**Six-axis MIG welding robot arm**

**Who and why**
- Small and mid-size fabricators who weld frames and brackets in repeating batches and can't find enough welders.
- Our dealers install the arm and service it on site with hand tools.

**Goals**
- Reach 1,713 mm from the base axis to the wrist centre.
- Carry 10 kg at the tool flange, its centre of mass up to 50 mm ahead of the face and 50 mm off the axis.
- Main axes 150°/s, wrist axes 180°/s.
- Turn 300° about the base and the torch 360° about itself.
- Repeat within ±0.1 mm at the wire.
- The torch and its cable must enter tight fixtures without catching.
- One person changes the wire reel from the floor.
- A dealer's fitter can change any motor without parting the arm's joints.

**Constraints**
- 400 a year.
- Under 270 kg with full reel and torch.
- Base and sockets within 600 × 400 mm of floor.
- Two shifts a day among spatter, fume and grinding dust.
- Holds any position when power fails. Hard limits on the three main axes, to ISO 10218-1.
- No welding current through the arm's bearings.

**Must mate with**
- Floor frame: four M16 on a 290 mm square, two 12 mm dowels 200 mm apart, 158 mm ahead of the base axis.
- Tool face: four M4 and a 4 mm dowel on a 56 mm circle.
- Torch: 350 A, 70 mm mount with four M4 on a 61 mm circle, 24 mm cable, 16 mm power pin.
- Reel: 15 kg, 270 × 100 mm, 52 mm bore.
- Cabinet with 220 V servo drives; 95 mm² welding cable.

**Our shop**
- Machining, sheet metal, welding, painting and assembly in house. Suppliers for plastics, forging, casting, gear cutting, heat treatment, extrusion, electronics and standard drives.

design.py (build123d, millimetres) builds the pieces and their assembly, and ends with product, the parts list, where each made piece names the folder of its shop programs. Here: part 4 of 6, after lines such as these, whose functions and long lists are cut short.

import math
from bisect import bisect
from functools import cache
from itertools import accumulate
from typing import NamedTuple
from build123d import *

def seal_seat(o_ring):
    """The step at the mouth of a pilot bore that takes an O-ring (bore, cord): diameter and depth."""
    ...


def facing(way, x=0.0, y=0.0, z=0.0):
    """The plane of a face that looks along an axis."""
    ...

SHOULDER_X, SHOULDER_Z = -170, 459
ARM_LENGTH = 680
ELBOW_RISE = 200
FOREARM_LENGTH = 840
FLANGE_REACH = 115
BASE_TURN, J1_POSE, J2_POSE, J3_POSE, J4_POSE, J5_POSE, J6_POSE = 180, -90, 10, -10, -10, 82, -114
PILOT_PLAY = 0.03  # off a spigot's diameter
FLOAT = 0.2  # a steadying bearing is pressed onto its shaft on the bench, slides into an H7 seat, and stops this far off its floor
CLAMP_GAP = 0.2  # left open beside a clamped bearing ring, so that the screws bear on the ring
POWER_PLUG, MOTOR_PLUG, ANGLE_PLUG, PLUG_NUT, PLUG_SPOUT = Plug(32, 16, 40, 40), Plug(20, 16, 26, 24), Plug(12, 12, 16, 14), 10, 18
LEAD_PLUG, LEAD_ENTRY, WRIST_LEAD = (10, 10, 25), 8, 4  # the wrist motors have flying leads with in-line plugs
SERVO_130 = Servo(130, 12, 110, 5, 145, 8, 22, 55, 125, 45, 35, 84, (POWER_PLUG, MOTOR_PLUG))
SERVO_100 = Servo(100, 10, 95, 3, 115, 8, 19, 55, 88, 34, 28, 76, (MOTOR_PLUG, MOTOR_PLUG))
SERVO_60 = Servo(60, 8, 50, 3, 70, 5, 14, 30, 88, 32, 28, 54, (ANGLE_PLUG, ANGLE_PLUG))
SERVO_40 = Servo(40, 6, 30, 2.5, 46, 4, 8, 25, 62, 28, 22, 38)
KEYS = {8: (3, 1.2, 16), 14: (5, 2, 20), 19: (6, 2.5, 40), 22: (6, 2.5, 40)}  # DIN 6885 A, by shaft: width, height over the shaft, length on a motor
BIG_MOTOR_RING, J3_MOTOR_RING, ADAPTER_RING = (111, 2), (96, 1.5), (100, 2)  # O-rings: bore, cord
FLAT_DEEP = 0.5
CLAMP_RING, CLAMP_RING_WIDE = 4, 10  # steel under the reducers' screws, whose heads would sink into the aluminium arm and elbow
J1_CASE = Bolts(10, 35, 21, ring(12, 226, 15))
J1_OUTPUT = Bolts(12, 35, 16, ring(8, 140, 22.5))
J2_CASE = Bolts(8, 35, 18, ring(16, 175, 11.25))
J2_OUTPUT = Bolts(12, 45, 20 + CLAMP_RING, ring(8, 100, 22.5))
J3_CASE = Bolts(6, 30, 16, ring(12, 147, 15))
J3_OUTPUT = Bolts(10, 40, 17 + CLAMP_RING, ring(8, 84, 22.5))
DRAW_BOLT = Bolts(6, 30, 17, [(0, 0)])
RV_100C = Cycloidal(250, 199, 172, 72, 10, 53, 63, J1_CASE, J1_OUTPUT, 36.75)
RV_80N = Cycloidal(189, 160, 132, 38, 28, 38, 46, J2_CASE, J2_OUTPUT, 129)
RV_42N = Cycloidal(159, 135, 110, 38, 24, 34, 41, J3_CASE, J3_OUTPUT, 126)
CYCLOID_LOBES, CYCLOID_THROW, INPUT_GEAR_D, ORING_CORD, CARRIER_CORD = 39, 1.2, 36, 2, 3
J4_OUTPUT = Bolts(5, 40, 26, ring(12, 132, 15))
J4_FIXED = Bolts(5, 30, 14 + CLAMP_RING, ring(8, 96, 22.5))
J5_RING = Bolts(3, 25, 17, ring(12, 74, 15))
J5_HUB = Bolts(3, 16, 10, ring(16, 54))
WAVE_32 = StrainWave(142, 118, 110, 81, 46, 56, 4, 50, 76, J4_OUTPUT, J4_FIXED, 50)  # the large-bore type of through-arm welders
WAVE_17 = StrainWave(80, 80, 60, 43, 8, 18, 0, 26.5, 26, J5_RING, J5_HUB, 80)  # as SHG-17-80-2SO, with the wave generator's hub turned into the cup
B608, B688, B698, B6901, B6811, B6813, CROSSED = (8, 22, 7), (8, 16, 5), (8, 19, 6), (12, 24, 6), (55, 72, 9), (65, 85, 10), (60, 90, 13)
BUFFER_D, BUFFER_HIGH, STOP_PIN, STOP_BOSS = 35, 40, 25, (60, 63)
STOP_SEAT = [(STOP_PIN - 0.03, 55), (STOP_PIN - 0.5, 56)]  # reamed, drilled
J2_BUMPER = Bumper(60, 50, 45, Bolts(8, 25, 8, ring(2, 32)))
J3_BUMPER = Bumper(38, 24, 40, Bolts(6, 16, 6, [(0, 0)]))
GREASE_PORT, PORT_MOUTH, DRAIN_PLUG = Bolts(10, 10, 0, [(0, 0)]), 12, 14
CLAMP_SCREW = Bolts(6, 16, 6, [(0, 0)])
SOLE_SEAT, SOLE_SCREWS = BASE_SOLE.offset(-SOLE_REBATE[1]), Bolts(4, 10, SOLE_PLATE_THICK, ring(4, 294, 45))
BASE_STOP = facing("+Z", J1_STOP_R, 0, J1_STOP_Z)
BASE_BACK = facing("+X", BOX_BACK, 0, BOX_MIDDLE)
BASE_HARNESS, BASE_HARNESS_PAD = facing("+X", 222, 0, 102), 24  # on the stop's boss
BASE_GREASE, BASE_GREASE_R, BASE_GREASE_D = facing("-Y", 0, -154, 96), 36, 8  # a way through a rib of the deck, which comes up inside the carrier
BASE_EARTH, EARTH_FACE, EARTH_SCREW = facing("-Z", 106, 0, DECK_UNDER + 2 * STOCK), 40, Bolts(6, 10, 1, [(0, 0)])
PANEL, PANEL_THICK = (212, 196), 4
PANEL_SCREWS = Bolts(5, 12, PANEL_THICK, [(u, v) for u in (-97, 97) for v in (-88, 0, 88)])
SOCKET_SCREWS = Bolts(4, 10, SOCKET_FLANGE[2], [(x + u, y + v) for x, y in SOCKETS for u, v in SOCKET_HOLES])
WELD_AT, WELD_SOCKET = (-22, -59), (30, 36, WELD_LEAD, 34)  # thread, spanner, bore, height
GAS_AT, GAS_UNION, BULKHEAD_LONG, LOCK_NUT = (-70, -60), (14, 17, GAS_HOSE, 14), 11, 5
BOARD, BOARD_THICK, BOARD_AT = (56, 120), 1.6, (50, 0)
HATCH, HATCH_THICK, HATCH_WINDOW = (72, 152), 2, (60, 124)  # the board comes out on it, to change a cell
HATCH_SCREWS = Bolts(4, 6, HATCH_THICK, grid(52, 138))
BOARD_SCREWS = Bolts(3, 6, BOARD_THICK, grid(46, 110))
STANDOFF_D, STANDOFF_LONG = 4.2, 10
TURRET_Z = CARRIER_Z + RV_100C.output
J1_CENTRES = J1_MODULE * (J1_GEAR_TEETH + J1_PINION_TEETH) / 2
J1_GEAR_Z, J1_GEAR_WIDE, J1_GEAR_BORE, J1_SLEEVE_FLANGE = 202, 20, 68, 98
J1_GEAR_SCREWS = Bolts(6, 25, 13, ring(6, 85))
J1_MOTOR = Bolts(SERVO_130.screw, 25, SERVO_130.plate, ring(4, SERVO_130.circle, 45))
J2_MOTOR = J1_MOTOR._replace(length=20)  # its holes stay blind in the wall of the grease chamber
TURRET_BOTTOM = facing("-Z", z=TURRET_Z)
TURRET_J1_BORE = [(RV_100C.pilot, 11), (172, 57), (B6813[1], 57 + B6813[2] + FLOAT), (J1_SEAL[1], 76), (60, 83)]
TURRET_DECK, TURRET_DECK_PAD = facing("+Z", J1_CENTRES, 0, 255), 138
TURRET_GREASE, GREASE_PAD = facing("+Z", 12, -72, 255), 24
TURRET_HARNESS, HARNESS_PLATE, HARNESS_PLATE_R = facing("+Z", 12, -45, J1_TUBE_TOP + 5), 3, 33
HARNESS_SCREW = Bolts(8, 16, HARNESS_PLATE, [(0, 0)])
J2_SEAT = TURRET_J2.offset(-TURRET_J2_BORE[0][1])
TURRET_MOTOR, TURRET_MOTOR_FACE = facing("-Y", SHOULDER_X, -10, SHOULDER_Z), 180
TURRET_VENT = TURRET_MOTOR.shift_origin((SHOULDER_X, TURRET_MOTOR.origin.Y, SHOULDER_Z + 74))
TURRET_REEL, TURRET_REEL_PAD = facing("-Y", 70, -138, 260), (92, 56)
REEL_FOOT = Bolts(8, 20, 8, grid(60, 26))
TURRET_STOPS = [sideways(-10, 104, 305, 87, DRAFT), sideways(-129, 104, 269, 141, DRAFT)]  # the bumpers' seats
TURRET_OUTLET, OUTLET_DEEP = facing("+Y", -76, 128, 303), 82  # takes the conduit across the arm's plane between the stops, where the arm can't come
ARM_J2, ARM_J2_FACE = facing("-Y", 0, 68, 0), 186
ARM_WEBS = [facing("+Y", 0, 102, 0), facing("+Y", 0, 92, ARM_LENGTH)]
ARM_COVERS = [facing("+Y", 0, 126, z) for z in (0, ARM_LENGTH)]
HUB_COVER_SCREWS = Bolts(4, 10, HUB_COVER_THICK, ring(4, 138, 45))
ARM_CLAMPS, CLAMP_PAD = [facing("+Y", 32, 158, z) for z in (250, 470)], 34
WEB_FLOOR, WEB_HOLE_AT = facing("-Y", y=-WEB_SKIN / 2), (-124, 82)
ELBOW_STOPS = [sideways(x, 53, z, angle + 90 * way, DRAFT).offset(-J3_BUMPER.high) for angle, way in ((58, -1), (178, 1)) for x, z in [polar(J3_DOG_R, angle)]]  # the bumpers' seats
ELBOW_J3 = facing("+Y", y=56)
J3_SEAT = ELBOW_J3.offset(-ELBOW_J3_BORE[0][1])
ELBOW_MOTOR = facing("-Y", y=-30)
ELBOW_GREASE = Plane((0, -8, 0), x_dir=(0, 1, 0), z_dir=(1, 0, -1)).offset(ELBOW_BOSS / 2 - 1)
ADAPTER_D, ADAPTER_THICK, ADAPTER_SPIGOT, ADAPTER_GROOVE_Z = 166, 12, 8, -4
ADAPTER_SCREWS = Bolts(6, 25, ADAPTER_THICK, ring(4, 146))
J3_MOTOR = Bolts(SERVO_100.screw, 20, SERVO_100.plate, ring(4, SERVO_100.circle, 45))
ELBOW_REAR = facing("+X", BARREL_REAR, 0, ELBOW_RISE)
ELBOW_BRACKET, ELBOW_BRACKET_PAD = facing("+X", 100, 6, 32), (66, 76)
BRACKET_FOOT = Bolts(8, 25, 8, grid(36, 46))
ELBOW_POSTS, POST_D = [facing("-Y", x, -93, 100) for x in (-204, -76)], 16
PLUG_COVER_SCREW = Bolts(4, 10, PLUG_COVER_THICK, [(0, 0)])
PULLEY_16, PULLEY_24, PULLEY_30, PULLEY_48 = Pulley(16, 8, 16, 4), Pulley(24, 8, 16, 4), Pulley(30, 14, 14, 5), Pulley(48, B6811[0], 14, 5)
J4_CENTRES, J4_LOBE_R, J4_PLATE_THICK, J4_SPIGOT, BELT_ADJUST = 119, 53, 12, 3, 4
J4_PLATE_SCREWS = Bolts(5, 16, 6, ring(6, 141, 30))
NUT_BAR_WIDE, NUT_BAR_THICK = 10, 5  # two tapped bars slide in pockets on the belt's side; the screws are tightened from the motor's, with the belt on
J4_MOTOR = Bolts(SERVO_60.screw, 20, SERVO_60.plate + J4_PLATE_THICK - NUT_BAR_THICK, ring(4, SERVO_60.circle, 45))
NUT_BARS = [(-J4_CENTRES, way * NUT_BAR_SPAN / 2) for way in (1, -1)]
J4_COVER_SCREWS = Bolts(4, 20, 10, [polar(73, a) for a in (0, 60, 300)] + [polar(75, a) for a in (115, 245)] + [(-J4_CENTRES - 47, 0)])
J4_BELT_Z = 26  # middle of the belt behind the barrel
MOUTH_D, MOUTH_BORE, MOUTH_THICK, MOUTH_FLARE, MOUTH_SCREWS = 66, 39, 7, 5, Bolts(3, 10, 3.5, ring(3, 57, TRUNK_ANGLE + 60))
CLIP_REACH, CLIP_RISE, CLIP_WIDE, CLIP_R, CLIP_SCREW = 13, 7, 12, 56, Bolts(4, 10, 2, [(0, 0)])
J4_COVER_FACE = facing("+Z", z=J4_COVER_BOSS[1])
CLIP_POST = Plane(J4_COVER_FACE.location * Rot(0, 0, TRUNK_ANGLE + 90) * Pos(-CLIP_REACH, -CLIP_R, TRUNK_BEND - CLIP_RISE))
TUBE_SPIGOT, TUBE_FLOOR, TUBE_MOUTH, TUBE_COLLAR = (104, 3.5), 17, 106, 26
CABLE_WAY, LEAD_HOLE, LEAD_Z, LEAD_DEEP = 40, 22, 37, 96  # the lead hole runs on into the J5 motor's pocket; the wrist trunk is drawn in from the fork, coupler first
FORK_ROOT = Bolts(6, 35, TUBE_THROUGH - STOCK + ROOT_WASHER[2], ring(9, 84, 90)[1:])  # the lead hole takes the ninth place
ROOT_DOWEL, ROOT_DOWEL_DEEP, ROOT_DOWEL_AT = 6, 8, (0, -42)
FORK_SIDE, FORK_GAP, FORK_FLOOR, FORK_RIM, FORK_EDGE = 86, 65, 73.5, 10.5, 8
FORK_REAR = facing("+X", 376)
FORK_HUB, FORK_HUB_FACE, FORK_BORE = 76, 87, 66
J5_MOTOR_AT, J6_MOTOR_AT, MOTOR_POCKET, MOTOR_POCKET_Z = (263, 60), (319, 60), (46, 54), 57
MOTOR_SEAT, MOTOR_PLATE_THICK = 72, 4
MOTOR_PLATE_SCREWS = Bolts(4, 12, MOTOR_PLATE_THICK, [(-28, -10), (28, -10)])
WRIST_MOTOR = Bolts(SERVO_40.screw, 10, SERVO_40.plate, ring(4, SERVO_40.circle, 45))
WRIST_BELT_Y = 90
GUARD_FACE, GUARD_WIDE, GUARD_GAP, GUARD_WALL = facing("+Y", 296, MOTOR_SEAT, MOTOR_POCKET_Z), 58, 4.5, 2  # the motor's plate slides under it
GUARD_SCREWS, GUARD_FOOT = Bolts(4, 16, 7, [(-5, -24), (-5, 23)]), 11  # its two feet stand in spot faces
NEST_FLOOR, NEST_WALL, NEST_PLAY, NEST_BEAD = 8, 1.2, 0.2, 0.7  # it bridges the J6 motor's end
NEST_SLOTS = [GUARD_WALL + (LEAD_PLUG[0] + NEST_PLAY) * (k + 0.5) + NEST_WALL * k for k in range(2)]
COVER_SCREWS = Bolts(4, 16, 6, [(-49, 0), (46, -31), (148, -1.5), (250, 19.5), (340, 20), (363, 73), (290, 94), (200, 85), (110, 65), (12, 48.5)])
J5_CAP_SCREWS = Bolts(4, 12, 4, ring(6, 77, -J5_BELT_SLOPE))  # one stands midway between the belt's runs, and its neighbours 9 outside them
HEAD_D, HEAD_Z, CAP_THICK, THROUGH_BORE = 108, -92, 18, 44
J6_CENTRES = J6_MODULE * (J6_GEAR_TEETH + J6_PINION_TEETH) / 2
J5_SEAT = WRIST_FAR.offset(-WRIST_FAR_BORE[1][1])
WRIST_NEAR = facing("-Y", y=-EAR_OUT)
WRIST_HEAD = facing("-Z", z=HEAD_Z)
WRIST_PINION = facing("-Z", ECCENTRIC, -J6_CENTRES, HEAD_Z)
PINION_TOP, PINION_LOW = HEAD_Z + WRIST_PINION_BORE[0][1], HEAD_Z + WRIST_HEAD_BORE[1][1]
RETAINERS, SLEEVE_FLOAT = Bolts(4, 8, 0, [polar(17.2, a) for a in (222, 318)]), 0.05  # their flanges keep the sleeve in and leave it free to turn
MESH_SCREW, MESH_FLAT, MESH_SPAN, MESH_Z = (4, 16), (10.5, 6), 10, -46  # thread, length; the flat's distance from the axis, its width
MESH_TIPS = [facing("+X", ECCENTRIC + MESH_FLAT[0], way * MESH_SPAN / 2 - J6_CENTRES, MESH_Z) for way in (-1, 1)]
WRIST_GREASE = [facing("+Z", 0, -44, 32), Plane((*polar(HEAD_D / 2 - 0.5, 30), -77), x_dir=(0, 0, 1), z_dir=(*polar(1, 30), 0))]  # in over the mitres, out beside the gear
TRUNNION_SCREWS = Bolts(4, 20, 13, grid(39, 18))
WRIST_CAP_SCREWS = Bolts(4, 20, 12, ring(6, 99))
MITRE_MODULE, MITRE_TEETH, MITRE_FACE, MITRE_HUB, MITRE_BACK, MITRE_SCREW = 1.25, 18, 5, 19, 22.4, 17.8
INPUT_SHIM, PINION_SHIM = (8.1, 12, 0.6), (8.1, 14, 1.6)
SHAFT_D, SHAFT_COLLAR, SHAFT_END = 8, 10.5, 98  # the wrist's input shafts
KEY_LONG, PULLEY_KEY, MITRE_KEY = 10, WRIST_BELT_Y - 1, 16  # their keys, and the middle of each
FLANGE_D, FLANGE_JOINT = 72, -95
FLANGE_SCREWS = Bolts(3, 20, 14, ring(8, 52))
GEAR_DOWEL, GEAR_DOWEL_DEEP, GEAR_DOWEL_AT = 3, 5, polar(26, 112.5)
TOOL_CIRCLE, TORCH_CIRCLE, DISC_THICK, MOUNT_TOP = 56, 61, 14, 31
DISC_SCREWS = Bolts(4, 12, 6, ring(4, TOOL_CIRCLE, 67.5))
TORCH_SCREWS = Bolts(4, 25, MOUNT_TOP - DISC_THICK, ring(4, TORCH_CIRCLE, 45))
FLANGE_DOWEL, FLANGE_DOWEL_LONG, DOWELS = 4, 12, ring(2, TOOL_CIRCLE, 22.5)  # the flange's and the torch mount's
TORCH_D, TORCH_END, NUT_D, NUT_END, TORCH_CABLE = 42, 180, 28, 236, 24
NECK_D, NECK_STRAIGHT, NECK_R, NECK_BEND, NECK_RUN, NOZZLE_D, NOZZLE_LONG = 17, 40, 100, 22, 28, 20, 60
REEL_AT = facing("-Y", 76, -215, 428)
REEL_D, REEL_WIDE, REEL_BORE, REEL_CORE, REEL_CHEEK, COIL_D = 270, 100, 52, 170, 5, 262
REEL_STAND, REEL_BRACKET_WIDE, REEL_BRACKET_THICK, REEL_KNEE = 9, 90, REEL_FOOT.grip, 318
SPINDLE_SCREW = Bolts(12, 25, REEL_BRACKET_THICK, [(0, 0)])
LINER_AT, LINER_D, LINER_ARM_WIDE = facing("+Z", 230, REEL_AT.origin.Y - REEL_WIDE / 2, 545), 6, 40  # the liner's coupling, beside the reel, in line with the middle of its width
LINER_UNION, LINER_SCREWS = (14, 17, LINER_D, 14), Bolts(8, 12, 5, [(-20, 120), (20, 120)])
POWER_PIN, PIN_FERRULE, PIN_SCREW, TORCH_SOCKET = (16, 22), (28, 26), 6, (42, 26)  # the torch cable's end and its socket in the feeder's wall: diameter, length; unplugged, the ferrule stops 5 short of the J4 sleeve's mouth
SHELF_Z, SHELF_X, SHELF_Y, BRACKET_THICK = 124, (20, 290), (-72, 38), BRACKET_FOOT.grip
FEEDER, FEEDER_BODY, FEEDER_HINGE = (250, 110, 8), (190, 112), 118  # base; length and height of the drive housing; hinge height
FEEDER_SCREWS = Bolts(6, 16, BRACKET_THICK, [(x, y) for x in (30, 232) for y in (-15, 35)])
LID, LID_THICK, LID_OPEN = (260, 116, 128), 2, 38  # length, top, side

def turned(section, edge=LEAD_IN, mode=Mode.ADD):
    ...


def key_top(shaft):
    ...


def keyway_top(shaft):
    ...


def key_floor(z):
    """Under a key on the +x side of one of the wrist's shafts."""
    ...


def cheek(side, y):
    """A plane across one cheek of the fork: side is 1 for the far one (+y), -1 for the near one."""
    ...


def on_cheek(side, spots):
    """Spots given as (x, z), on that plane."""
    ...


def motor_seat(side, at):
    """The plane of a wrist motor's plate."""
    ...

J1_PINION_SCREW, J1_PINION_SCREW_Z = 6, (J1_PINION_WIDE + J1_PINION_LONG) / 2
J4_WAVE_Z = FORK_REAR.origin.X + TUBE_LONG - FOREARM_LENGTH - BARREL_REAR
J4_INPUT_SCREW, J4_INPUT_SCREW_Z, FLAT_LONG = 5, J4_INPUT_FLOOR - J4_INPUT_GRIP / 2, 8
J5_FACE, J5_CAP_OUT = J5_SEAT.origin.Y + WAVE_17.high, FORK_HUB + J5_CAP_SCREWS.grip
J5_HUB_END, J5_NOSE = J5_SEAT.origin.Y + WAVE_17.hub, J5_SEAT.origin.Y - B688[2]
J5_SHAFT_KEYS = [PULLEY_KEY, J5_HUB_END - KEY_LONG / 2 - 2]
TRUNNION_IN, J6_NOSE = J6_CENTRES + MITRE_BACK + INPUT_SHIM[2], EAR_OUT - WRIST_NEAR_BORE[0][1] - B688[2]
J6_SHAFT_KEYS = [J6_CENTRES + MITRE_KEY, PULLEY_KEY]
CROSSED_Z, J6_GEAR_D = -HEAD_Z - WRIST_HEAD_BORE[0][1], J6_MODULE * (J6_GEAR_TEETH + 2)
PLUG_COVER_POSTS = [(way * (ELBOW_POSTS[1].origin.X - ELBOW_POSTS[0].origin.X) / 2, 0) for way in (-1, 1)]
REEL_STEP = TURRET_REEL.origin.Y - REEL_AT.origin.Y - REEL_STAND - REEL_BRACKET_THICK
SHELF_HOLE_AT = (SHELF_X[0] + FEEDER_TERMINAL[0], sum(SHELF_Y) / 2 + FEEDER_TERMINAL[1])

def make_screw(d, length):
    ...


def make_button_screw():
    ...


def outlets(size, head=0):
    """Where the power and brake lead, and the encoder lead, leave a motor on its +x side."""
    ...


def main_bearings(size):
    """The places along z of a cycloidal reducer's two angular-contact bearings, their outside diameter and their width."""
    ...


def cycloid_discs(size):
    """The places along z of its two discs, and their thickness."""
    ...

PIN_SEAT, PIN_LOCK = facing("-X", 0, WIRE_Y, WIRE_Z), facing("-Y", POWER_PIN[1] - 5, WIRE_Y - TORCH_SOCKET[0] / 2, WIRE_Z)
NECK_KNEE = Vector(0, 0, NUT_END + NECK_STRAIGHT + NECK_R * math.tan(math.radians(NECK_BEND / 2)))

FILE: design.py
NOZZLE_AT = Pos(NECK_KNEE) * Rot(0, NECK_BEND, 0) * Pos(0, 0, NECK_R * math.tan(math.radians(NECK_BEND / 2)) + NECK_RUN)


def make_torch_neck():
    with BuildPart() as neck:
        with BuildLine():
            FilletPolyline((0, 0, NUT_END), NECK_KNEE, NOZZLE_AT.position, radius=NECK_R)
        with BuildSketch(Plane.XY.offset(NUT_END)):
            Circle(NECK_D / 2)
            Circle(2.5, mode=Mode.SUBTRACT)
        sweep()
    return neck.part


def make_nozzle():
    with BuildPart() as nozzle:
        turned([(9, 0), (NOZZLE_D, 0), (NOZZLE_D, NOZZLE_LONG - 14), (NOZZLE_D - 3, NOZZLE_LONG), (NOZZLE_D - 6, NOZZLE_LONG), (NOZZLE_D - 4, NOZZLE_LONG - 14), (NOZZLE_D - 4, 10), (9, 10)])
    return nozzle.part


def make_contact_tip():
    with BuildPart() as tip:
        turned([(1.4, 0), (9, 0), (9, 30), (6, 30), (6, NOZZLE_LONG - 4), (4, NOZZLE_LONG), (1.4, NOZZLE_LONG)], 0)
    return tip.part


# ================================================================ Where the links stand

BASE = Rot(0, 0, BASE_TURN)
TURRET = BASE * Rot(0, 0, J1_POSE)
ARM = TURRET * Pos(SHOULDER_X, 0, SHOULDER_Z) * Rot(0, -J2_POSE, 0)
ELBOW = ARM * Pos(0, 0, ARM_LENGTH) * Rot(0, -J3_POSE, 0)
FORK = ELBOW * Pos(-FOREARM_LENGTH, 0, ELBOW_RISE) * Rot(J4_POSE, 0, 0)
WRIST = FORK * Rot(0, 90 - J5_POSE, 0)
SPINDLE = WRIST * Rot(0, 0, J6_POSE) * Rot(180, 0, 0)  # z toward the tool
TOOL = SPINDLE * Pos(0, 0, FLANGE_REACH)
FLIP = Rot(180, 0, 0)


def on(link, plane, lift=0.0, turn=0.0):
    return link * plane.offset(lift).location * Rot(0, 0, turn)


SOLE_PLATE_AT, PANEL_AT = on(BASE, SOLE_SEAT), on(BASE, BASE_BACK)
HATCH_AT = PANEL_AT * Pos(*BOARD_AT, PANEL_THICK)
BOARD_PLACE = HATCH_AT * Pos(0, 0, HATCH_THICK - STANDOFF_LONG) * FLIP
EARTH_AT = on(BASE, BASE_EARTH)
HARNESS_ARM = Vector(TURRET_HARNESS.origin.X, TURRET_HARNESS.origin.Y)  # from a harness plate's grommet to its screw
HARNESS_PLATES = [on(BASE, BASE_HARNESS, turn=180) * Pos(-HARNESS_ARM), TURRET * Pos(0, 0, TURRET_HARNESS.origin.Z)]
HARNESS_GRIPS = [HARNESS_PLATES[0] * Pos(0, 0, HARNESS_PLATE) * FLIP, HARNESS_PLATES[1]]
J1_UNIT = on(TURRET, TURRET_BOTTOM)
J1_GEAR_AT = TURRET * Pos(0, 0, J1_GEAR_Z)
J1_BEARING_AT = J1_UNIT * Pos(0, 0, FLOAT - TURRET_J1_BORE[2][1])
J1_MOTOR_AT = on(TURRET, TURRET_DECK) * FLIP
J1_PINION_AT = TURRET * Pos(J1_CENTRES, 0, J1_GEAR_Z - 1)
J2_UNIT = on(TURRET, J2_SEAT)
J2_CARRIER = on(ARM, ARM_WEBS[0], CLAMP_RING - J2_OUTPUT.grip - RV_80N.output)
J2_MOTOR_AT = on(TURRET, TURRET_MOTOR) * FLIP
REEL_BRACKET_AT, REEL, LINER_PLACE = on(TURRET, TURRET_REEL), on(TURRET, REEL_AT), on(TURRET, LINER_AT)
J3_UNIT = on(ELBOW, J3_SEAT)
J3_CARRIER = on(ARM, ARM_WEBS[1], CLAMP_RING - J3_OUTPUT.grip - RV_42N.output)
ADAPTER_AT = on(ELBOW, ELBOW_MOTOR)
J3_MOTOR_AT = on(ELBOW, ELBOW_MOTOR, ADAPTER_THICK, -90) * FLIP
J4_PLATE_AT = on(ELBOW, ELBOW_REAR)
J4_UNIT = J4_PLATE_AT * Pos(0, 0, J4_WAVE_Z)
J4_FLEXSPLINE = J4_UNIT * Rot(0, 0, J4_POSE)
J4_MOTOR_AT = J4_PLATE_AT * Pos(-J4_CENTRES, 0) * Rot(0, 0, -90)
J4_COVER_AT = J4_PLATE_AT * Pos(0, 0, J4_PLATE_THICK)
MOUTH_AT, CLIP_AT = on(J4_COVER_AT, J4_COVER_FACE), on(J4_COVER_AT, CLIP_POST)
J4_NUT_BARS = [J4_COVER_AT * Pos(x, y, -NUT_BAR_THICK) for x, y in NUT_BARS]
J4_PULLEYS = J4_MOTOR_AT * Pos(0, 0, J4_BELT_Z), J4_PLATE_AT * Pos(0, 0, J4_BELT_Z) * FLIP
PLUG_COVER_AT = on(ELBOW, ELBOW_POSTS[0]) * Pos(PLUG_COVER_POSTS[1])
FEEDER_AT = ELBOW * Pos(SHELF_X[0], sum(SHELF_Y) / 2, SHELF_Z)
PIN_AT, SHELF_GROMMET_AT = on(FEEDER_AT, PIN_SEAT), ELBOW * Pos(*SHELF_HOLE_AT, SHELF_Z - BRACKET_THICK)
LID_AT = FEEDER_AT * Pos(0, FEEDER[1] / 2 - 5, FEEDER_HINGE) * Rot(-LID_OPEN, 0, 0)
TUBE_AT = on(FORK, FORK_REAR)
J5_PLATE_AT, J6_PLATE_AT = on(FORK, motor_seat(1, J5_MOTOR_AT), turn=180), on(FORK, motor_seat(-1, J6_MOTOR_AT))
J5_MOTOR_PLACE, J6_MOTOR_PLACE = J5_PLATE_AT * Rot(0, 0, -90), J6_PLATE_AT * Rot(0, 0, -90)
J5_AXIS, J5_UNIT = on(FORK, cheek(1, 0)), on(WRIST, J5_SEAT)
J5_SPLINE = J5_AXIS * Pos(0, 0, J5_SEAT.origin.Y)
TRUNNION_AT = on(WRIST, cheek(-1, 0))
J6_INPUT = TRUNNION_AT * Rot(0, 0, -90 + 180 / MITRE_TEETH)
J6_PINION_AT = WRIST * Pos(0, -J6_CENTRES, 0) * Rot(0, 0, -90) * FLIP
MITRES = J6_INPUT * Pos(0, 0, J6_CENTRES), J6_PINION_AT
J5_PULLEYS = J5_MOTOR_PLACE * Pos(0, 0, WRIST_BELT_Y - MOTOR_SEAT), J5_AXIS * Pos(0, 0, WRIST_BELT_Y) * FLIP
J6_PULLEYS = J6_MOTOR_PLACE * Pos(0, 0, WRIST_BELT_Y - MOTOR_SEAT) * FLIP, J6_INPUT * Pos(0, 0, WRIST_BELT_Y)
WRIST_CAP_AT = on(WRIST, WRIST_HEAD, CLAMP_GAP)
CLAMPS = [on(ARM, face) for face in ARM_CLAMPS]
J1_STOP, J2_STOPS, J3_STOPS = on(BASE, BASE_STOP), [on(TURRET, stop) for stop in TURRET_STOPS], [on(ELBOW, stop) for stop in ELBOW_STOPS]
GREASE_PLUGS = [on(TURRET, TURRET_GREASE), on(TURRET, TURRET_VENT), *(on(ARM, web) for web in ARM_WEBS)]
DRAIN_PLUG_AT, FLUSH_PLUGS = on(BASE, BASE_GREASE), [on(ELBOW, ELBOW_GREASE), *(on(WRIST, port) for port in WRIST_GREASE)]

CONDUIT_GROMMETS, LEAD_GROMMET_AT = [on(ELBOW, WEB_FLOOR) * Pos(WEB_HOLE_AT) * FLIP, on(TURRET, TURRET_OUTLET) * FLIP], TUBE_AT * Pos(0, LEAD_Z, TUBE_FLOOR) * FLIP
GUARD_AT = on(FORK, GUARD_FACE)
LEAD_PLUGS = [facing("+Z", *GUARD_FACE.from_local_coords((x, 0, NEST_FLOOR + LEAD_PLUG[1] * deep))) for x in NEST_SLOTS for deep in (0.5, 1.5)]  # J5's two and J6's two


def belt_place(side, motor):
    return on(FORK, cheek(side, WRIST_BELT_Y), turn=-side * math.degrees(math.atan2(motor[1], motor[0])))


def seated(face, o_ring):
    """The place of an O-ring on the floor of its seat or groove, under a face."""
    return face * Pos(0, 0, o_ring[1] / 2 - seal_seat(o_ring)[1])


def plug_places(motor, size):
    """A motor's power and brake plug, and its encoder plug: size and place."""
    return [(plug, on(motor, face, plug.high)) for plug, face in zip(size.plugs, outlets(size))]


PLUGS = plug_places(J1_MOTOR_AT, SERVO_130) + plug_places(J2_MOTOR_AT, SERVO_130) + plug_places(J3_MOTOR_AT, SERVO_100) + plug_places(J4_MOTOR_AT, SERVO_60)
PLUG_SETS = {name: [place for plug, place in PLUGS if plug is size] for name, size in (("Power plug", POWER_PLUG), ("Motor plug", MOTOR_PLUG), ("Angle plug", ANGLE_PLUG))}

# Each set of screws: its body, the tapped faces that it goes into, its size and pattern. Those of the reducers are class 12.9.
# Every screw and set screw takes thread locker, and the wrist's joint faces, the mesh screws and the flush plugs take liquid sealant; neither is drawn
SCREWS = {
    "Sole plate screw": ("base", [SOLE_PLATE_AT], SOLE_SCREWS),
    "Panel screw": ("base", [PANEL_AT], PANEL_SCREWS),
    "Socket screw": ("base", [PANEL_AT * Pos(0, 0, PANEL_THICK)], SOCKET_SCREWS),
    "Hatch screw": ("base", [HATCH_AT], HATCH_SCREWS),
    "Board screw": ("base", [BOARD_PLACE], BOARD_SCREWS),
    "Earth screw": ("base", [EARTH_AT], EARTH_SCREW),
    "Harness grip screw": ("base", [on(BASE, BASE_HARNESS)], HARNESS_SCREW),
    "J1 output screw": ("base", [J1_UNIT * Pos(0, 0, RV_100C.output)], J1_OUTPUT),
    "J1 case screw": ("turret", [J1_UNIT], J1_CASE),
    "J1 gear screw": ("J1 gear", [J1_GEAR_AT], J1_GEAR_SCREWS),
    "J1 motor screw": ("turret", [on(TURRET, TURRET_DECK)], J1_MOTOR),
    "Harness plate screw": ("turret", [on(TURRET, TURRET_HARNESS)], HARNESS_SCREW),
    "J2 case screw": ("turret", [J2_UNIT], J2_CASE),
    "J2 motor screw": ("turret", [on(TURRET, TURRET_MOTOR)], J2_MOTOR),
    "J2 draw bolt": ("J2 rotor", [J2_MOTOR_AT * Pos(0, 0, SERVO_130.shaft_long)], DRAW_BOLT),
    "Reel bracket screw": ("turret", [REEL_BRACKET_AT], REEL_FOOT),
    "Spindle screw": ("turret", [REEL * Pos(0, 0, -REEL_STAND) * FLIP], SPINDLE_SCREW),
    "Liner arm screw": ("turret", [REEL_BRACKET_AT * Pos(0, 0, REEL_STEP) * Rot(0, 180, 0)], LINER_SCREWS),
    "J2 bumper screw": ("turret", J2_STOPS, J2_BUMPER.screws),
    "J2 output screw": ("lower arm", [J2_CARRIER * Pos(0, 0, RV_80N.output)], J2_OUTPUT),
    "J3 output screw": ("lower arm", [J3_CARRIER * Pos(0, 0, RV_42N.output)], J3_OUTPUT),
    "Hub cover screw": ("lower arm", [on(ARM, face) for face in ARM_COVERS], HUB_COVER_SCREWS),
    "Clamp screw": ("lower arm", CLAMPS, CLAMP_SCREW),
    "J3 case screw": ("elbow", [J3_UNIT], J3_CASE),
    "J3 bumper screw": ("elbow", J3_STOPS, J3_BUMPER.screws),
    "Adapter screw": ("elbow", [ADAPTER_AT], ADAPTER_SCREWS),
    "J3 motor screw": ("elbow", [ADAPTER_AT * Pos(0, 0, ADAPTER_THICK)], J3_MOTOR),
    "J3 draw bolt": ("J3 rotor", [J3_MOTOR_AT * Pos(0, 0, SERVO_100.shaft_long)], DRAW_BOLT),
    "J4 spline screw": ("elbow", [J4_UNIT * Pos(0, 0, WAVE_32.high)], J4_FIXED),
    "J4 plate screw": ("elbow", [J4_PLATE_AT], J4_PLATE_SCREWS),
    "J4 motor screw": ("elbow", [J4_MOTOR_AT * Pos(0, 0, J4_PLATE_THICK - NUT_BAR_THICK) * FLIP], J4_MOTOR),
    "J4 cover screw": ("elbow", [J4_COVER_AT], J4_COVER_SCREWS),
    "Mouth screw": ("elbow", [MOUTH_AT], MOUTH_SCREWS),
    "Clip screw": ("elbow", [CLIP_AT], CLIP_SCREW),
    "Plug cover screw": ("elbow", [on(ELBOW, post) for post in ELBOW_POSTS], PLUG_COVER_SCREW),
    "Feeder bracket screw": ("elbow", [on(ELBOW, ELBOW_BRACKET)], BRACKET_FOOT),
    "Feeder screw": ("elbow", [FEEDER_AT * FLIP], FEEDER_SCREWS._replace(spots=[(x, -y) for x, y in FEEDER_SCREWS.spots])),
    "J4 output screw": ("forearm", [J4_FLEXSPLINE], J4_OUTPUT),
    "Fork screw": ("forearm", [TUBE_AT * Pos(0, 0, -TUBE_SPIGOT[1])], FORK_ROOT),
    "Motor plate screw": ("forearm", [J5_PLATE_AT, J6_PLATE_AT], MOTOR_PLATE_SCREWS),
    "Wrist motor screw": ("forearm", [J5_PLATE_AT * FLIP, J6_PLATE_AT * FLIP], WRIST_MOTOR),
    "J5 spline screw": ("forearm", [J5_AXIS * Pos(0, 0, J5_FACE)], J5_HUB),
    "J5 cap screw": ("forearm", [J5_AXIS * Pos(0, 0, FORK_HUB)], J5_CAP_SCREWS),
    "Lead guard screw": ("forearm", [GUARD_AT], GUARD_SCREWS),
    "Far cover screw": ("forearm", [on(FORK, cheek(1, FORK_SIDE))], COVER_SCREWS._replace(spots=on_cheek(1, COVER_SCREWS.spots))),
    "Near cover screw": ("forearm", [on(FORK, cheek(-1, FORK_SIDE))], COVER_SCREWS._replace(spots=on_cheek(-1, COVER_SCREWS.spots))),
    "J5 output screw": ("wrist", [J5_UNIT], J5_RING),
    "Trunnion screw": ("wrist", [on(WRIST, WRIST_NEAR)], TRUNNION_SCREWS),
    "Retaining screw": ("wrist", [on(WRIST, WRIST_PINION, HEAD_Z - PINION_LOW)], RETAINERS),
    "Wrist cap screw": ("wrist", [WRIST_CAP_AT], WRIST_CAP_SCREWS),
    "Flange screw": ("flange", [SPINDLE * Pos(0, 0, -FLANGE_JOINT)], FLANGE_SCREWS),
    "Disc screw": ("flange", [TOOL], DISC_SCREWS),
    "Torch screw": ("flange", [TOOL * Pos(0, 0, DISC_THICK)], TORCH_SCREWS),
}


def screw_places(name):
    _, faces, bolts = SCREWS[name]
    return [face * Pos(x, y, bolts.grip) for face in faces for x, y in bolts.spots]


def screws(name):
    bolts = SCREWS[name][2]
    shape = make_button_screw() if bolts is RETAINERS else make_screw(bolts.d, bolts.length)
    return [place * shape for place in screw_places(name)]


def on_shaft(hub, d, shaft, z=0.0):
    """A set screw whose tip bears on a shaft's key, or on the flat of a tube."""
    return on(hub, facing("+X", (key_top(shaft) if shaft in KEYS else shaft / 2 - FLAT_DEEP) + d, 0, z))


# Set screws: body, place; mesh screws and loose keys: place only
SET_SCREWS_4 = [(owner, on_shaft(hub, 4, SHAFT_D, z)) for owner, hub, z in (
    ("J5 rotor", J5_PULLEYS[0], 0), ("J5 input", J5_PULLEYS[1], 0), ("J6 rotor", J6_PULLEYS[0], 0), ("J6 input", J6_PULLEYS[1], 0), ("J6 input", MITRES[0], MITRE_SCREW), ("J6 pinion", MITRES[1], MITRE_SCREW))]
SET_SCREWS_5 = [("J4 rotor", on_shaft(J4_PULLEYS[0], 5, PULLEY_30.bore)), ("J4 input", on_shaft(J4_PULLEYS[1], 5, PULLEY_48.bore)), ("J4 input", on_shaft(J4_PLATE_AT, 5, WAVE_32.shaft, J4_INPUT_SCREW_Z))]
SET_SCREWS_6 = [("J1 rotor", on_shaft(J1_PINION_AT, J1_PINION_SCREW, SERVO_130.shaft, J1_PINION_SCREW_Z)), ("elbow", on(FEEDER_AT, PIN_LOCK, PIN_SCREW - (TORCH_SOCKET[0] - POWER_PIN[0] + PILOT_PLAY) / 2))]
MESH_SCREWS = [on(WRIST, tip, MESH_SCREW[1]) for tip in MESH_TIPS]
SHAFT_KEYS = [*(on(J5_AXIS, key_floor(z)) for z in J5_SHAFT_KEYS), *(on(J6_INPUT, key_floor(z)) for z in J6_SHAFT_KEYS), on(J6_PINION_AT, key_floor(MITRE_KEY))]
THIN_BEARINGS = [J4_PLATE_AT * Pos(0, 0, -J4_SPIGOT), TRUNNION_AT * Pos(0, 0, FORK_HUB - B6811[2])]
NOSE_BEARINGS = [J5_AXIS * Pos(0, 0, J5_NOSE), J6_INPUT * Pos(0, 0, J6_NOSE)]
PINION_BEARINGS = [J6_PINION_AT * Pos(0, 0, z) for z in (-PINION_TOP, -PINION_LOW - B6901[2])]


def bearing_places(unit, size):
    return [unit * Pos(0, 0, z) for z in main_bearings(size)[0]]


def disc_places(carrier, size):
    return [carrier * Pos(way * CYCLOID_THROW, 0, z) for way, z in zip((1, -1), cycloid_discs(size)[0])]


def copies(places, shape):
    return [place * shape for place in places]


# ================================================================ Parts list

ORANGE, BLACK = "#ee5a1c paint", "#1c1c1e paint"
IRON, CAST = "ductile iron", "aluminium A356"
ALLOY, STEEL, GEAR_STEEL, SHEET, STRONG_SHEET = "aluminium 6061-T6", "steel C45", "alloy steel 42CrMo4", "mild steel S235", "structural steel S355"


def xyz(vector):
    return [round(v, 4) + 0.0 for v in vector]


def spot(place, x=0.0, y=0.0, z=0.0):
    return xyz((place * Pos(x, y, z)).position)


def heading(place, x=0.0, y=0.0, z=1.0):
    return xyz(((place * Pos(x, y, z)).position - place.position).normalized())


def thread(bolts, z, way=-1, deep=None):
    """The tapped holes of a set of screws, in a face at z."""
    return [{"male": False, "d": bolts.d, "pitch": bolts.pitch, "from": xyz((x, y, z)), "to": xyz((x, y, z + way * (deep or bolts.thread)))} for x, y in bolts.spots]


def stud(d, pitch, z0, z1, male=True):
    return [{"male": male, "d": d, "pitch": pitch, "from": [0, 0, z0], "to": [0, 0, z1]}]


def made(folder, material, finish):
    return {"folder": folder, "material": material, "finish": finish}


def bought(name, grams, finish="steel", material="steel", **more):
    return {"bought": name, "finish": finish, "material": material, "grams": grams, **more}


def rubber(name, grams):
    return bought(name, grams, "black rubber", "rubber NBR")


def servo(axis, size, watts, grams, rpm=3000, head=""):
    name = f"AC servo motor 220 V {watts} W at {rpm} rpm, {size.flange} flange, keyed, with shaft seal, 24 V brake, thermal protector and absolute encoder{head}"
    small = size.flange <= SERVO_60.flange
    sockets = [[{"male": True, "d": plug.thread, "pitch": 1, "from": xyz(face.offset(plug.high).origin), "to": xyz(face.offset(plug.high - PLUG_NUT - 2).origin)}]
               for plug, face in zip(size.plugs, outlets(size))] or [[], []]
    parts = {f"{axis} stator": bought(name, grams[0], BLACK, "aluminium"),
             f"{axis} rotor": bought(name, grams[1], threads=[] if small else thread(DRAW_BOLT, size.shaft_long)),
             f"{axis} brake": bought(name, grams[2], BLACK, threads=sockets[0]),
             f"{axis} encoder": bought(name, grams[3], "#1c1c1e plastic", "aluminium", threads=sockets[1])}
    return parts | ({f"{axis} gearhead": bought(name, grams[4])} if head else {})


def cycloidal(axis, size, model, grams, feed, threads=()):
    name = f"cycloidal reducer {model}, {size.ratio}:1"
    return {f"{axis} reducer case": bought(name, grams[0], "blackened steel"), f"{axis} reducer carrier": bought(name, grams[1], threads=thread(size.out, size.output)),
            f"{axis} main bearing": bought(name, grams[2]), f"{axis} cycloid disc": bought(name, grams[3]), f"{axis} {feed}": bought(name, grams[4], threads=list(threads)),
            f"{axis} output seal": rubber(name, 40), f"{axis} O-ring": rubber(name, 3), f"{axis} carrier O-ring": rubber(name, 2)}


def strain_wave(axis, size, model, grams):
    name = f"strain wave reducer size {model} with crossed-roller bearing, {size.ratio}:1"
    return {f"{axis} flexspline": bought(name, grams[0]), f"{axis} crossed rollers": bought(name, grams[1]),
            f"{axis} circular spline": bought(name, grams[2], threads=thread(size.inner, size.high)), f"{axis} wave generator": bought(name, grams[3])}


FEEDER_NAME = "four-roll robot wire feeder 24 V 80 W with insulated drive, gas valve and friction-hinged lid"
PIN_NAME = "insulated power pin 16 mm of a through-arm torch cable, 350 A"
HUB_NAME, REEL_NAME = "wire reel hub 52 mm with friction brake", "reel of 1.2 mm ER70S-6 welding wire, 15 kg"
TORCH_NAME, CROSSED_NAME = "through-arm MIG robot torch 350 A with collision switch mount", "crossed-roller bearing RB6013"
UNITS = {
    "J1 reducer": cycloidal("J1", RV_100C, "100C", (7000, 6900, 750, 1500, 1000), "input sleeve", thread(J1_GEAR_SCREWS, 0)),
    "J2 reducer": cycloidal("J2", RV_80N, "80N", (3300, 3400, 450, 700, 300), "input gear"),
    "J3 reducer": cycloidal("J3", RV_42N, "42N", (2200, 2200, 300, 500, 300), "input gear"),
    "J4 reducer": strain_wave("J4", WAVE_32, f"32, sealed large-bore unit, hollow shaft {WAVE_32.bore},", (1300, 250, 950, 600)),
    "J5 reducer": strain_wave("J5", WAVE_17, "17, high-torque open unit (SHG-17-80-2SO)", (270, 70, 180, 50)),
    "J1 motor": servo("J1", SERVO_130, 2000, (5000, 2000, 1600, 400), 2000),
    "J2 motor": servo("J2", SERVO_130, 3000, (5000, 2000, 1600, 400)),
    "J3 motor": servo("J3", SERVO_100, 1000, (3100, 1200, 900, 300)),
    "J4 motor": servo("J4", SERVO_60, 400, (1000, 300, 400, 100)),
    "J5 motor": servo("J5", SERVO_40, 150, (380, 100, 180, 50)),
    "J6 motor": servo("J6", SERVO_40, 150, (380, 130, 180, 50, 270), head=", on a 5:1 planetary gearhead of 5 arcmin"),
    "J6 bearing": {"J6 bearing inner ring": bought(CROSSED_NAME, 140), "J6 bearing outer ring": bought(CROSSED_NAME, 160)},
    "hub": {"Reel spindle": bought(HUB_NAME, 400, threads=thread(SPINDLE_SCREW, -REEL_STAND, 1)), "Reel hub": bought(HUB_NAME, 250, "#1c1c1e plastic", "PA6", threads=stud(48, 3, REEL_WIDE + 10, REEL_WIDE - 2))},
    "reel": {"Reel": bought(REEL_NAME, 700, "#232326 plastic", "PS"), "Wire coil": bought(REEL_NAME, 15000, "copper")},
    "feeder": {"Feeder frame": bought(FEEDER_NAME, 5000, BLACK, "aluminium", threads=thread(FEEDER_SCREWS, 0, 1, FEEDER[2])
                                      + [{"male": False, "d": PIN_SCREW, "pitch": 1, "from": xyz(PIN_LOCK.origin), "to": xyz(PIN_LOCK.offset((POWER_PIN[0] - TORCH_SOCKET[0]) / 2).origin)}]),
               "Feeder lid": bought(FEEDER_NAME, 500, "#c8303a paint", "aluminium"), "Lid pull": bought(FEEDER_NAME, 2, "#1c1c1e plastic", "PA6")},
    "power pin": {"Power pin": bought(PIN_NAME, 65, "brass", "brass"), "Pin ferrule": bought(PIN_NAME, 5, "#1c1c1e plastic", "PA6")},
    "torch": {"Collision mount": bought(TORCH_NAME, 450, "aluminium", "aluminium"), "Mount bellows": bought(TORCH_NAME, 40, "#1c1c1e plastic", "PA6"),
              "Torch body": bought(TORCH_NAME, 700, "aluminium", "aluminium"), "Neck nut": bought(TORCH_NAME, 80, "#cdbf9a plastic", "PA6"),
              "Torch neck": bought(TORCH_NAME, 250, "#1c1c1e plastic", "copper"), "Gas nozzle": bought(TORCH_NAME, 60, "steel", "copper"), "Contact tip": bought(TORCH_NAME, 15, "copper", "copper")},
}
PIECES = {
    "Base": made("base", IRON, BLACK),
    "Turret": made("turret", IRON, ORANGE),
    "Lower arm": made("lower_arm", CAST, ORANGE),
    "Elbow housing": made("elbow", CAST, ORANGE),
    "J4 belt cover": made("j4_cover", CAST, ORANGE),
    "Forearm tube": made("forearm_tube", CAST, ORANGE),
    "Fork": made("fork", CAST, ORANGE),
    "Far side cover": made("far_cover", CAST, ORANGE),
    "Near side cover": made("near_cover", CAST, ORANGE),
    "Wrist body": made("wrist", CAST, ORANGE),
    "J1 cable tube": made("j1_tube", ALLOY, "aluminium"),
    "J1 centre gear": made("j1_gear", GEAR_STEEL, "steel"),
    "J1 pinion": made("j1_pinion", GEAR_STEEL, "steel"),
    "J3 motor adapter": made("j3_adapter", ALLOY, BLACK),
    "J4 motor plate": made("j4_plate", ALLOY, ORANGE),
    "J4 input tube": made("j4_input_tube", STEEL, "steel"),
    "J4 cable sleeve": made("j4_sleeve", ALLOY, "aluminium"),
    "Sleeve mouth": made("sleeve_mouth", "acetal (POM)", "#1c1c1e plastic"),
    **{f"Pulley {size.teeth}": made(f"pulley_{size.teeth}", ALLOY, "aluminium") for size in (PULLEY_16, PULLEY_24, PULLEY_30, PULLEY_48)},
    "J5 bearing cap": made("j5_cap", ALLOY, "aluminium"),
    "J5 input shaft": made("j5_shaft", STEEL, "steel"),
    "Generator spacer": made("generator_spacer", STEEL, "steel"),
    "J6 trunnion": made("j6_trunnion", STEEL, "blackened steel"),
    "J6 input shaft": made("j6_shaft", STEEL, "steel"),
    "J6 pinion shaft": made("j6_pinion", GEAR_STEEL, "steel"),
    "Pulley spacer": made("pulley_spacer", STEEL, "steel"),
    "J6 spacer": made("j6_spacer", STEEL, "steel"),
    "Eccentric sleeve": made("eccentric_sleeve", STEEL, "steel"),
    "J6 gear": made("j6_gear", GEAR_STEEL, "steel"),
    "Wrist cable bush": made("wrist_bush", "acetal (POM)", "#1c1c1e plastic"),
    "Lead guard": made("lead_guard", "PA12", "#1c1c1e plastic"),
    "Tool flange": made("tool_flange", STEEL, "steel"),
    "Insulating disc": made("insulating_disc", "phenolic laminate", "#c4c4c0 paint"),
    "Wrist cap": made("wrist_cap", ALLOY, BLACK),
    "Sole plate": made("sole_plate", "galvanised steel DX51D", "zinc steel"),
    "Connector plate": made("connector_plate", SHEET, BLACK),
    "Battery hatch": made("battery_hatch", "steel DC01", BLACK),
    "Harness plate": made("harness_plate", SHEET, "zinc steel"),
    "J2 clamp ring": made("j2_clamp_ring", STRONG_SHEET, "zinc steel"),
    "J3 clamp ring": made("j3_clamp_ring", SHEET, "zinc steel"),
    "J4 clamp ring": made("j4_clamp_ring", SHEET, "zinc steel"),
    "Hub cover": made("hub_cover", "steel DC01", ORANGE),
    "Motor plate": made("motor_plate", SHEET, "zinc steel"),
    "Nut bar": made("nut_bar", SHEET, "zinc steel"),
    "Plug cover": made("plug_cover", "steel DC01", ORANGE),
    "Reel bracket": made("reel_bracket", SHEET, BLACK),
    "Liner arm": made("liner_arm", SHEET, BLACK),
    "Feeder bracket": made("feeder_bracket", STRONG_SHEET, BLACK),
    "Battery board": made("battery_board", "FR4", "green"),
    **{name: part for unit in UNITS.values() for name, part in unit.items()},
    **{name: {"bought": f"ISO4762 M{bolts.d}x{bolts.length}", "finish": "blackened steel"} for name, (_, _, bolts) in SCREWS.items() if bolts is not RETAINERS},
    "Retaining screw": bought("flanged button head screw ISO 7380-2 M4 x 8", 1.4, "blackened steel", threads=stud(RETAINERS.d, RETAINERS.pitch, 0, -RETAINERS.length)),
    **{f"Set screw M{d}": {"bought": f"ISO4026 M{d}x{d}"} for d in (4, 5, 6)},
    "Mesh screw": {"bought": f"ISO4026 M{MESH_SCREW[0]}x{MESH_SCREW[1]}", "finish": "blackened steel"},
    "Flush plug": {"bought": f"ISO4026 M{GREASE_PORT.d}x{GREASE_PORT.d}", "finish": "blackened steel"},
    "Drain plug": bought(f"hexagon socket screw plug DIN 906 M{DRAIN_PLUG} x 1.5", 8, "blackened steel", threads=stud(DRAIN_PLUG, GREASE_PORT.pitch, 0, -GREASE_PORT.length)),
    **{name: {"bought": f"ORING {bore}x{cord}"} for name, (bore, cord) in (("Motor O-ring", BIG_MOTOR_RING), ("J3 motor O-ring", J3_MOTOR_RING), ("Adapter O-ring", ADAPTER_RING))},
    "Key": bought(f"parallel key DIN 6885 A 3 x 3 x {KEY_LONG}", 0.7),
    **{f"{size} {side} ring": bought(f"ball bearing {size} C3", grams) for size, rings in ((608, (3, 9)), (688, (1, 3)), (6901, (3, 8))) for side, grams in zip(("inner", "outer"), rings)},
    **{f"698 {side} ring": bought("sealed ball bearing 698-2RS C3", 3.6) for side in ("inner", "outer")},
    **{f"6811 {side} ring": bought("thin-section ball bearing 6811-2RS C3", 42) for side in ("inner", "outer")},
    **{f"6813 {side} ring": bought("thin-section ball bearing 6813", 62) for side in ("inner", "outer")},
    **{name: bought(f"pack of precision shim rings 8 x {size[1]}, {size[2]} thick, fitted in steps of 0.02", grams) for name, size, grams in (("Input shim", INPUT_SHIM, 0.3), ("Pinion shim", PINION_SHIM, 1.3))},
    "Fork washer": bought("hardened washer DIN 6340, 6.4 x 17 x 3", 4.6, "blackened steel"),
    "Gear dowel": {"bought": f"ISO2338 {GEAR_DOWEL}x{2 * GEAR_DOWEL_DEEP}"},
    "Fork dowel": {"bought": f"ISO2338 {ROOT_DOWEL}x{2 * ROOT_DOWEL_DEEP}"},
    "Flange dowel": {"bought": f"ISO2338 {FLANGE_DOWEL}x{FLANGE_DOWEL_LONG}"},
    "Mitre gear": bought(f"mitre gear module {MITRE_MODULE}, {MITRE_TEETH} teeth, hardened and lapped as a pair, 8 bore with keyway", 30,
                         threads=[{"male": False, "d": 4, "pitch": 0.7, "from": [MITRE_HUB / 2, 0, MITRE_SCREW], "to": [keyway_top(SHAFT_D), 0, MITRE_SCREW]}]),
    "J4 belt": bought("toothed belt HTD 435-5M-12", 22, "black rubber", "rubber CR"),
    "J5 belt": bought("high-power toothed belt HTD 660-5M-15", 36, "black rubber", "rubber CR"),
    "J6 belt": bought("high-power toothed belt HTD 750-5M-15", 41, "black rubber", "rubber CR"),
    "J1 tube seal": rubber("rotary shaft seal 56 x 72 x 8 NBR", 22),
    "J5 seal": rubber("flat lip seal 60 x 82 x 4 NBR, turned to size", 13),
    "Torch sleeve": bought("sewn torch sleeve of silicone-coated glass cloth, with touch fastener and elastic hem", 80, "black rubber", "silicone rubber on glass cloth"),
    "J6 seal": rubber("rotary shaft seal 72 x 84 x 6 NBR", 15),
    "J6 neck seal": rubber("sealing ring G 50 x 58 x 4 NBR", 5),
    "J6 input seal": rubber("sealing ring G 12 x 19 x 3 NBR", 1),
    "Harness grommet": rubber("split cable grommet 50 mm, five ways, with strain relief", 35),
    "Conduit grommet": rubber("split cable grommet 40 x 32, with strain relief", 12),
    "Lead grommet": rubber("split cable grommet 22 x 10, with strain relief", 7),
    "Wrist coupler": bought("keyed in-line circular plug and socket, 26 poles 250 V 5 A", 40, BLACK, "aluminium"),
    "Earth lug": bought("crimped ring terminal M6 for 6 mm2", 3, "zinc steel", "copper"),
    "Stop pin": bought(f"unhardened parallel pin ISO 2338 {STOP_PIN} x {STOP_SEAT[0][1] + BUFFER_HIGH}, C45", 365),
    "Buffer": bought(f"polyurethane rubber sleeve {STOP_PIN} x {BUFFER_D} x {BUFFER_HIGH}, 90 Shore A", 23, "black rubber", "rubber"),
    **{name: bought(f"polyurethane rubber bumper {size.wide} x {size.deep} x {size.high} on a steel foot, 95 Shore A", grams, "black rubber", "rubber")
       for name, size, grams in (("J2 bumper", J2_BUMPER, 210), ("J3 bumper", J3_BUMPER, 72))},
    "Grease plug": bought("screw plug M10 with sealing collar", 8, "zinc steel", threads=stud(10, 1.5, 0, -GREASE_PORT.length)),
    **{name: bought(f"keyed circular servo plug{kind}", grams, "aluminium", "aluminium", threads=stud(size.thread, 1, -PLUG_NUT, 0, False))
       for name, size, kind, grams in (("Power plug", POWER_PLUG, " 500 V 50 A", 90), ("Motor plug", MOTOR_PLUG, " 250 V 25 A", 35), ("Angle plug", ANGLE_PLUG, ", angled, 250 V 12 A", 15))},
    "Lead plug": bought("keyed and latched in-line plug and socket, 6 poles 250 V 5 A", 3, "#1c1c1e plastic", "PA6"),
    "Trunk clip": bought("rubber-lined cable clip DIN 3016, 10 x 12", 5, "zinc steel"),
    "Shelf grommet": rubber("split cable grommet 26 x 17, with strain relief", 5),
    "Conduit clamp": bought("clamp for a conduit of 32 outside", 26, "#1c1c1e plastic", "PA6"),
    "Power socket": bought("modular heavy-duty bulkhead connector 16 B, 400 V, 9 poles 40 A, 29 poles 10 A and earth", 260, "grey paint", "aluminium"),
    "Encoder socket": bought("heavy-duty bulkhead connector 16 B, 72 poles 250 V 10 A", 240, "grey paint", "aluminium"),
    "Welding socket": bought("insulated panel connector for welding cable 70-95 mm2, EN 60974-12, 500 A", 180, "#1c1c1e plastic", "brass", threads=stud(WELD_SOCKET[0], 1.5, 0, -BULKHEAD_LONG)),
    "Welding socket nut": bought("insulating lock nut M30 x 1.5", 6, "#1c1c1e plastic", "PA6", threads=stud(WELD_SOCKET[0], 1.5, 0, LOCK_NUT, False)),

    "Liner coupling": bought("insulating bulkhead coupling M14 for 6 mm wire liner, with a flared ceramic inlet", 8, "#1c1c1e plastic", "PA6", threads=stud(LINER_UNION[0], 1, 0, -BULKHEAD_LONG)),
    "Liner coupling nut": bought("lock nut M14 x 1 for a bulkhead coupling", 4, "steel", "brass", threads=stud(LINER_UNION[0], 1, 0, LOCK_NUT, False)),
    "Gas union": bought("push-in bulkhead union M14 for 6 mm hose", 25, "steel", "brass", threads=stud(GAS_UNION[0], 1, 0, -BULKHEAD_LONG)),
    "Gas union nut": bought("lock nut M14 x 1 for a bulkhead union", 4, "steel", "brass", threads=stud(GAS_UNION[0], 1, 0, LOCK_NUT, False)),
    "Standoff": bought("self-clinching standoff M3 x 10", 0.5, "zinc steel", threads=stud(3, 0.5, STANDOFF_LONG, 0, False)),
    "Reel nut": bought("hand nut for a wire reel hub", 30, "#1c1c1e plastic", "PA6", threads=stud(48, 3, 0, 10, False)),
}

# ================================================================ Bodies and joints


def numbered(name, count, first=1):
    return [f"{name}-{k}" for k in range(first, first + count)]


def one(*names):
    return [f"{name}-1" for name in names]


def unit(name):
    """Every copy of a bought unit."""
    return [copy for part in UNITS[name] for copy in numbered(part, 2 if part.endswith(("main bearing", "cycloid disc")) else 1)]


def stator(axis):
    return [copy for copy in unit(f"{axis} motor") if "rotor" not in copy]


def case(axis):
    return one(f"{axis} reducer case", f"{axis} output seal", f"{axis} O-ring") + numbered(f"{axis} main bearing", 2)


def carrier(axis):
    return one(f"{axis} reducer carrier", f"{axis} carrier O-ring") + numbered(f"{axis} cycloid disc", 2)


BODIES = {
    "base": one("Base") + carrier("J1"),
    "turret": one("Turret", "J1 tube seal", "6813 outer ring", "Reel bracket", "Reel spindle", "Liner arm", "Liner coupling", "Liner coupling nut")
    + ["Harness plate-2", "Harness grommet-2", "Conduit grommet-2"] + case("J1") + case("J2") + stator("J1") + stator("J2")
    + [copy for name in ("Motor O-ring", "Grease plug", "Power plug", "Motor plug", "J2 bumper") for copy in numbered(name, 2)],
    "J1 gear": one("J1 input sleeve", "J1 centre gear", "6813 inner ring"),
    "J1 rotor": one("J1 rotor", "J1 pinion"),
    "J2 rotor": one("J2 rotor", "J2 input gear"),
    "reel": one("Reel hub", "Reel", "Wire coil", "Reel nut"),
    "lower arm": one("Lower arm", "J2 clamp ring", "J3 clamp ring") + carrier("J2") + carrier("J3") + numbered("Hub cover", 2) + numbered("Conduit clamp", 2) + numbered("Grease plug", 2, 3),
    "elbow": one("Elbow housing", "J3 motor adapter", "J4 circular spline", "J4 motor plate", "6811 outer ring", "J4 belt", "J4 belt cover", "J4 cable sleeve", "Plug cover", "Feeder bracket",
                 "Feeder frame", "J3 motor O-ring", "Adapter O-ring", "Conduit grommet", "Wrist coupler", "J4 clamp ring")
    + one("Flush plug", "Sleeve mouth", "Trunk clip", "Shelf grommet") + unit("power pin") + case("J3") + stator("J3") + stator("J4") + numbered("Nut bar", 2) + numbered("J3 bumper", 2) + numbered("Motor plug", 2, 3) + numbered("Angle plug", 2),
    "feeder lid": one("Feeder lid", "Lid pull"),
    "J3 rotor": one("J3 rotor", "J3 input gear"),
    "J4 rotor": one("J4 rotor", "Pulley 30"),
    "J4 input": one("J4 wave generator", "J4 input tube", "6811 inner ring", "Pulley 48"),
    "forearm": one("J4 flexspline", "J4 crossed rollers", "Forearm tube", "Lead grommet", "Fork", "Far side cover", "Near side cover", "J5 belt", "J6 belt", "J5 bearing cap", "698 outer ring", "J5 circular spline")
    + ["6811 outer ring-2", "Fork dowel-1", "Lead guard-1"] + numbered("Fork washer", len(FORK_ROOT.spots)) + numbered("Lead plug", 4) + numbered("Motor plate", 2) + stator("J5") + stator("J6"),
    "J5 rotor": one("J5 rotor", "Pulley 24"),
    "J5 input": one("J5 input shaft", "698 inner ring", "688 inner ring", "J5 wave generator", "Generator spacer") + ["Pulley 24-2", "Key-1", "Key-2"],
    "J6 rotor": one("J6 rotor", "Pulley 16"),
    "wrist": one("Wrist body", "J5 flexspline", "J5 crossed rollers", "J5 seal", "J6 trunnion", "Wrist cap", "J6 bearing outer ring", "J6 seal", "J6 neck seal", "J6 input seal", "608 outer ring", "Eccentric sleeve")
    + ["6811 inner ring-2"] + numbered("Mesh screw", 2) + numbered("Flush plug", 2, 2) + numbered("688 outer ring", 2) + numbered("6901 outer ring", 2),
    "J6 input": one("J6 input shaft", "Mitre gear", "Input shim", "608 inner ring", "Pulley spacer") + ["Pulley 24-3", "Key-3", "Key-4", "688 inner ring-2"],
    "J6 pinion": one("J6 pinion shaft", "Pinion shim", "J6 spacer") + ["Mitre gear-2", "Key-5"] + numbered("6901 inner ring", 2),
    "flange": one("Tool flange", "J6 gear", "Wrist cable bush", "J6 bearing inner ring", "Gear dowel", "Flange dowel", "Insulating disc", "Torch sleeve") + unit("torch"),
}
for name, (owner, _, _) in SCREWS.items():
    BODIES[owner] += numbered(name, len(screw_places(name)))
for d, places in ((4, SET_SCREWS_4), (5, SET_SCREWS_5), (6, SET_SCREWS_6)):
    for k, (owner, _) in enumerate(places, 1):
        BODIES[owner].append(f"Set screw M{d}-{k}")

JOINS = [[a, b, "press"] for a, b in (
    ("J1 cable tube-1", "Base-1"), ("J1 tube seal-1", "Turret-1"), ("J4 cable sleeve-1", "J4 belt cover-1"), ("J6 seal-1", "Wrist cap-1"), ("Flange dowel-1", "Tool flange-1"),
    ("J5 seal-1", "Wrist body-1"), ("Torch sleeve-1", "Neck nut-1"), ("J6 neck seal-1", "Wrist body-1"), ("J6 input seal-1", "J6 trunnion-1"), ("Conduit grommet-1", "Elbow housing-1"), ("Conduit grommet-2", "Turret-1"), ("Lead grommet-1", "Forearm tube-1"),
    *zip(numbered("Harness grommet", 2), numbered("Harness plate", 2)), ("Shelf grommet-1", "Feeder bracket-1"), ("Lid pull-1", "Feeder lid-1"), ("Stop pin-1", "Base-1"), ("Buffer-1", "Stop pin-1"),
    ("J6 bearing inner ring-1", "J6 gear-1"), ("Gear dowel-1", "J6 gear-1"), ("Fork dowel-1", "Fork-1"),
    *zip(numbered("Key", 5), one("J5 input shaft", "J5 input shaft", "J6 input shaft", "J6 input shaft", "J6 pinion shaft")),
    ("6811 inner ring-1", "J4 input tube-1"), ("6811 outer ring-2", "Fork-1"), ("6811 inner ring-2", "J6 trunnion-1"),
    ("6813 inner ring-1", "J1 input sleeve-1"), ("698 outer ring-1", "J5 bearing cap-1"), ("698 inner ring-1", "J5 input shaft-1"), ("J5 wave generator-1", "J5 input shaft-1"),
    ("608 outer ring-1", "J6 trunnion-1"), ("608 inner ring-1", "J6 input shaft-1"), ("688 inner ring-1", "J5 input shaft-1"), ("688 inner ring-2", "J6 input shaft-1"),
    *((f"6901 {side} ring-{k}", seat) for k in (1, 2) for side, seat in (("outer", "Eccentric sleeve-1"), ("inner", "J6 pinion shaft-1"))),
    *((standoff, "Battery hatch-1") for standoff in numbered("Standoff", 4)))]
JOINS += [[plug, "Lead guard-1", "snap"] for plug in numbered("Lead plug", 4)]


def hinge(name, base, moves, place, span=None, **more):
    """A hinge about the z axis of a place."""
    return {"name": name, "type": "hinge", "on": base, "moves": moves, "at": spot(place), "axis": heading(place), **({"range": span} if span else {}), **more}


ACROSS = Rot(90, 0, 0)  # positive is forward and down
JOINTS = [
    hinge("J1", "base", "turret", TURRET * Pos(0, 0, TURRET_Z), [-167 - J1_POSE, 167 - J1_POSE]),
    hinge("J2", "turret", "lower arm", ARM * Pos(0, ARM_J2.origin.Y, 0) * ACROSS, [-90 - J2_POSE, 155 - J2_POSE]),
    hinge("J3", "lower arm", "elbow", ELBOW * Pos(0, ELBOW_J3.origin.Y, 0) * ACROSS, [-145 - J3_POSE, 75 - J3_POSE]),
    hinge("J4", "elbow", "forearm", J4_UNIT, [-190 - J4_POSE, 190 - J4_POSE]),
    hinge("J5", "forearm", "wrist", FORK * ACROSS, [-105 - J5_POSE, 130 - J5_POSE]),
    hinge("J6", "wrist", "flange", SPINDLE * Pos(0, 0, CROSSED_Z), [-220 + J6_POSE, 220 + J6_POSE]),  # about the zero notches, where the torch cable lies untwisted
    hinge("J1 gear", "turret", "J1 gear", J1_GEAR_AT),
    hinge("J1 rotor", "turret", "J1 rotor", J1_PINION_AT),
    hinge("J2 rotor", "turret", "J2 rotor", J2_MOTOR_AT * FLIP),
    hinge("J3 rotor", "elbow", "J3 rotor", J3_MOTOR_AT * FLIP),
    hinge("J4 input", "elbow", "J4 input", J4_PLATE_AT),
    hinge("J4 rotor", "elbow", "J4 rotor", J4_MOTOR_AT),
    hinge("J5 input", "forearm", "J5 input", J5_PULLEYS[1]),
    hinge("J5 rotor", "forearm", "J5 rotor", J5_MOTOR_PLACE * FLIP),
    hinge("J6 pinion", "wrist", "J6 pinion", J6_PINION_AT),
    hinge("J6 input", "wrist", "J6 input", J6_PULLEYS[1]),
    hinge("J6 rotor", "forearm", "J6 rotor", J6_MOTOR_PLACE),
    hinge("reel", "turret", "reel", REEL, holds_by=one("Reel hub", "Reel spindle")),
    hinge("feeder lid", "elbow", "feeder lid", LID_AT * Rot(0, 90, 0), [0, LID_OPEN], holds_by=one("Feeder lid", "Feeder frame")),
]


def geared(follows, drive, ratio, between, **more):
    return {"follows": follows, "drive": drive, "ratio": ratio, "between": between, **more}
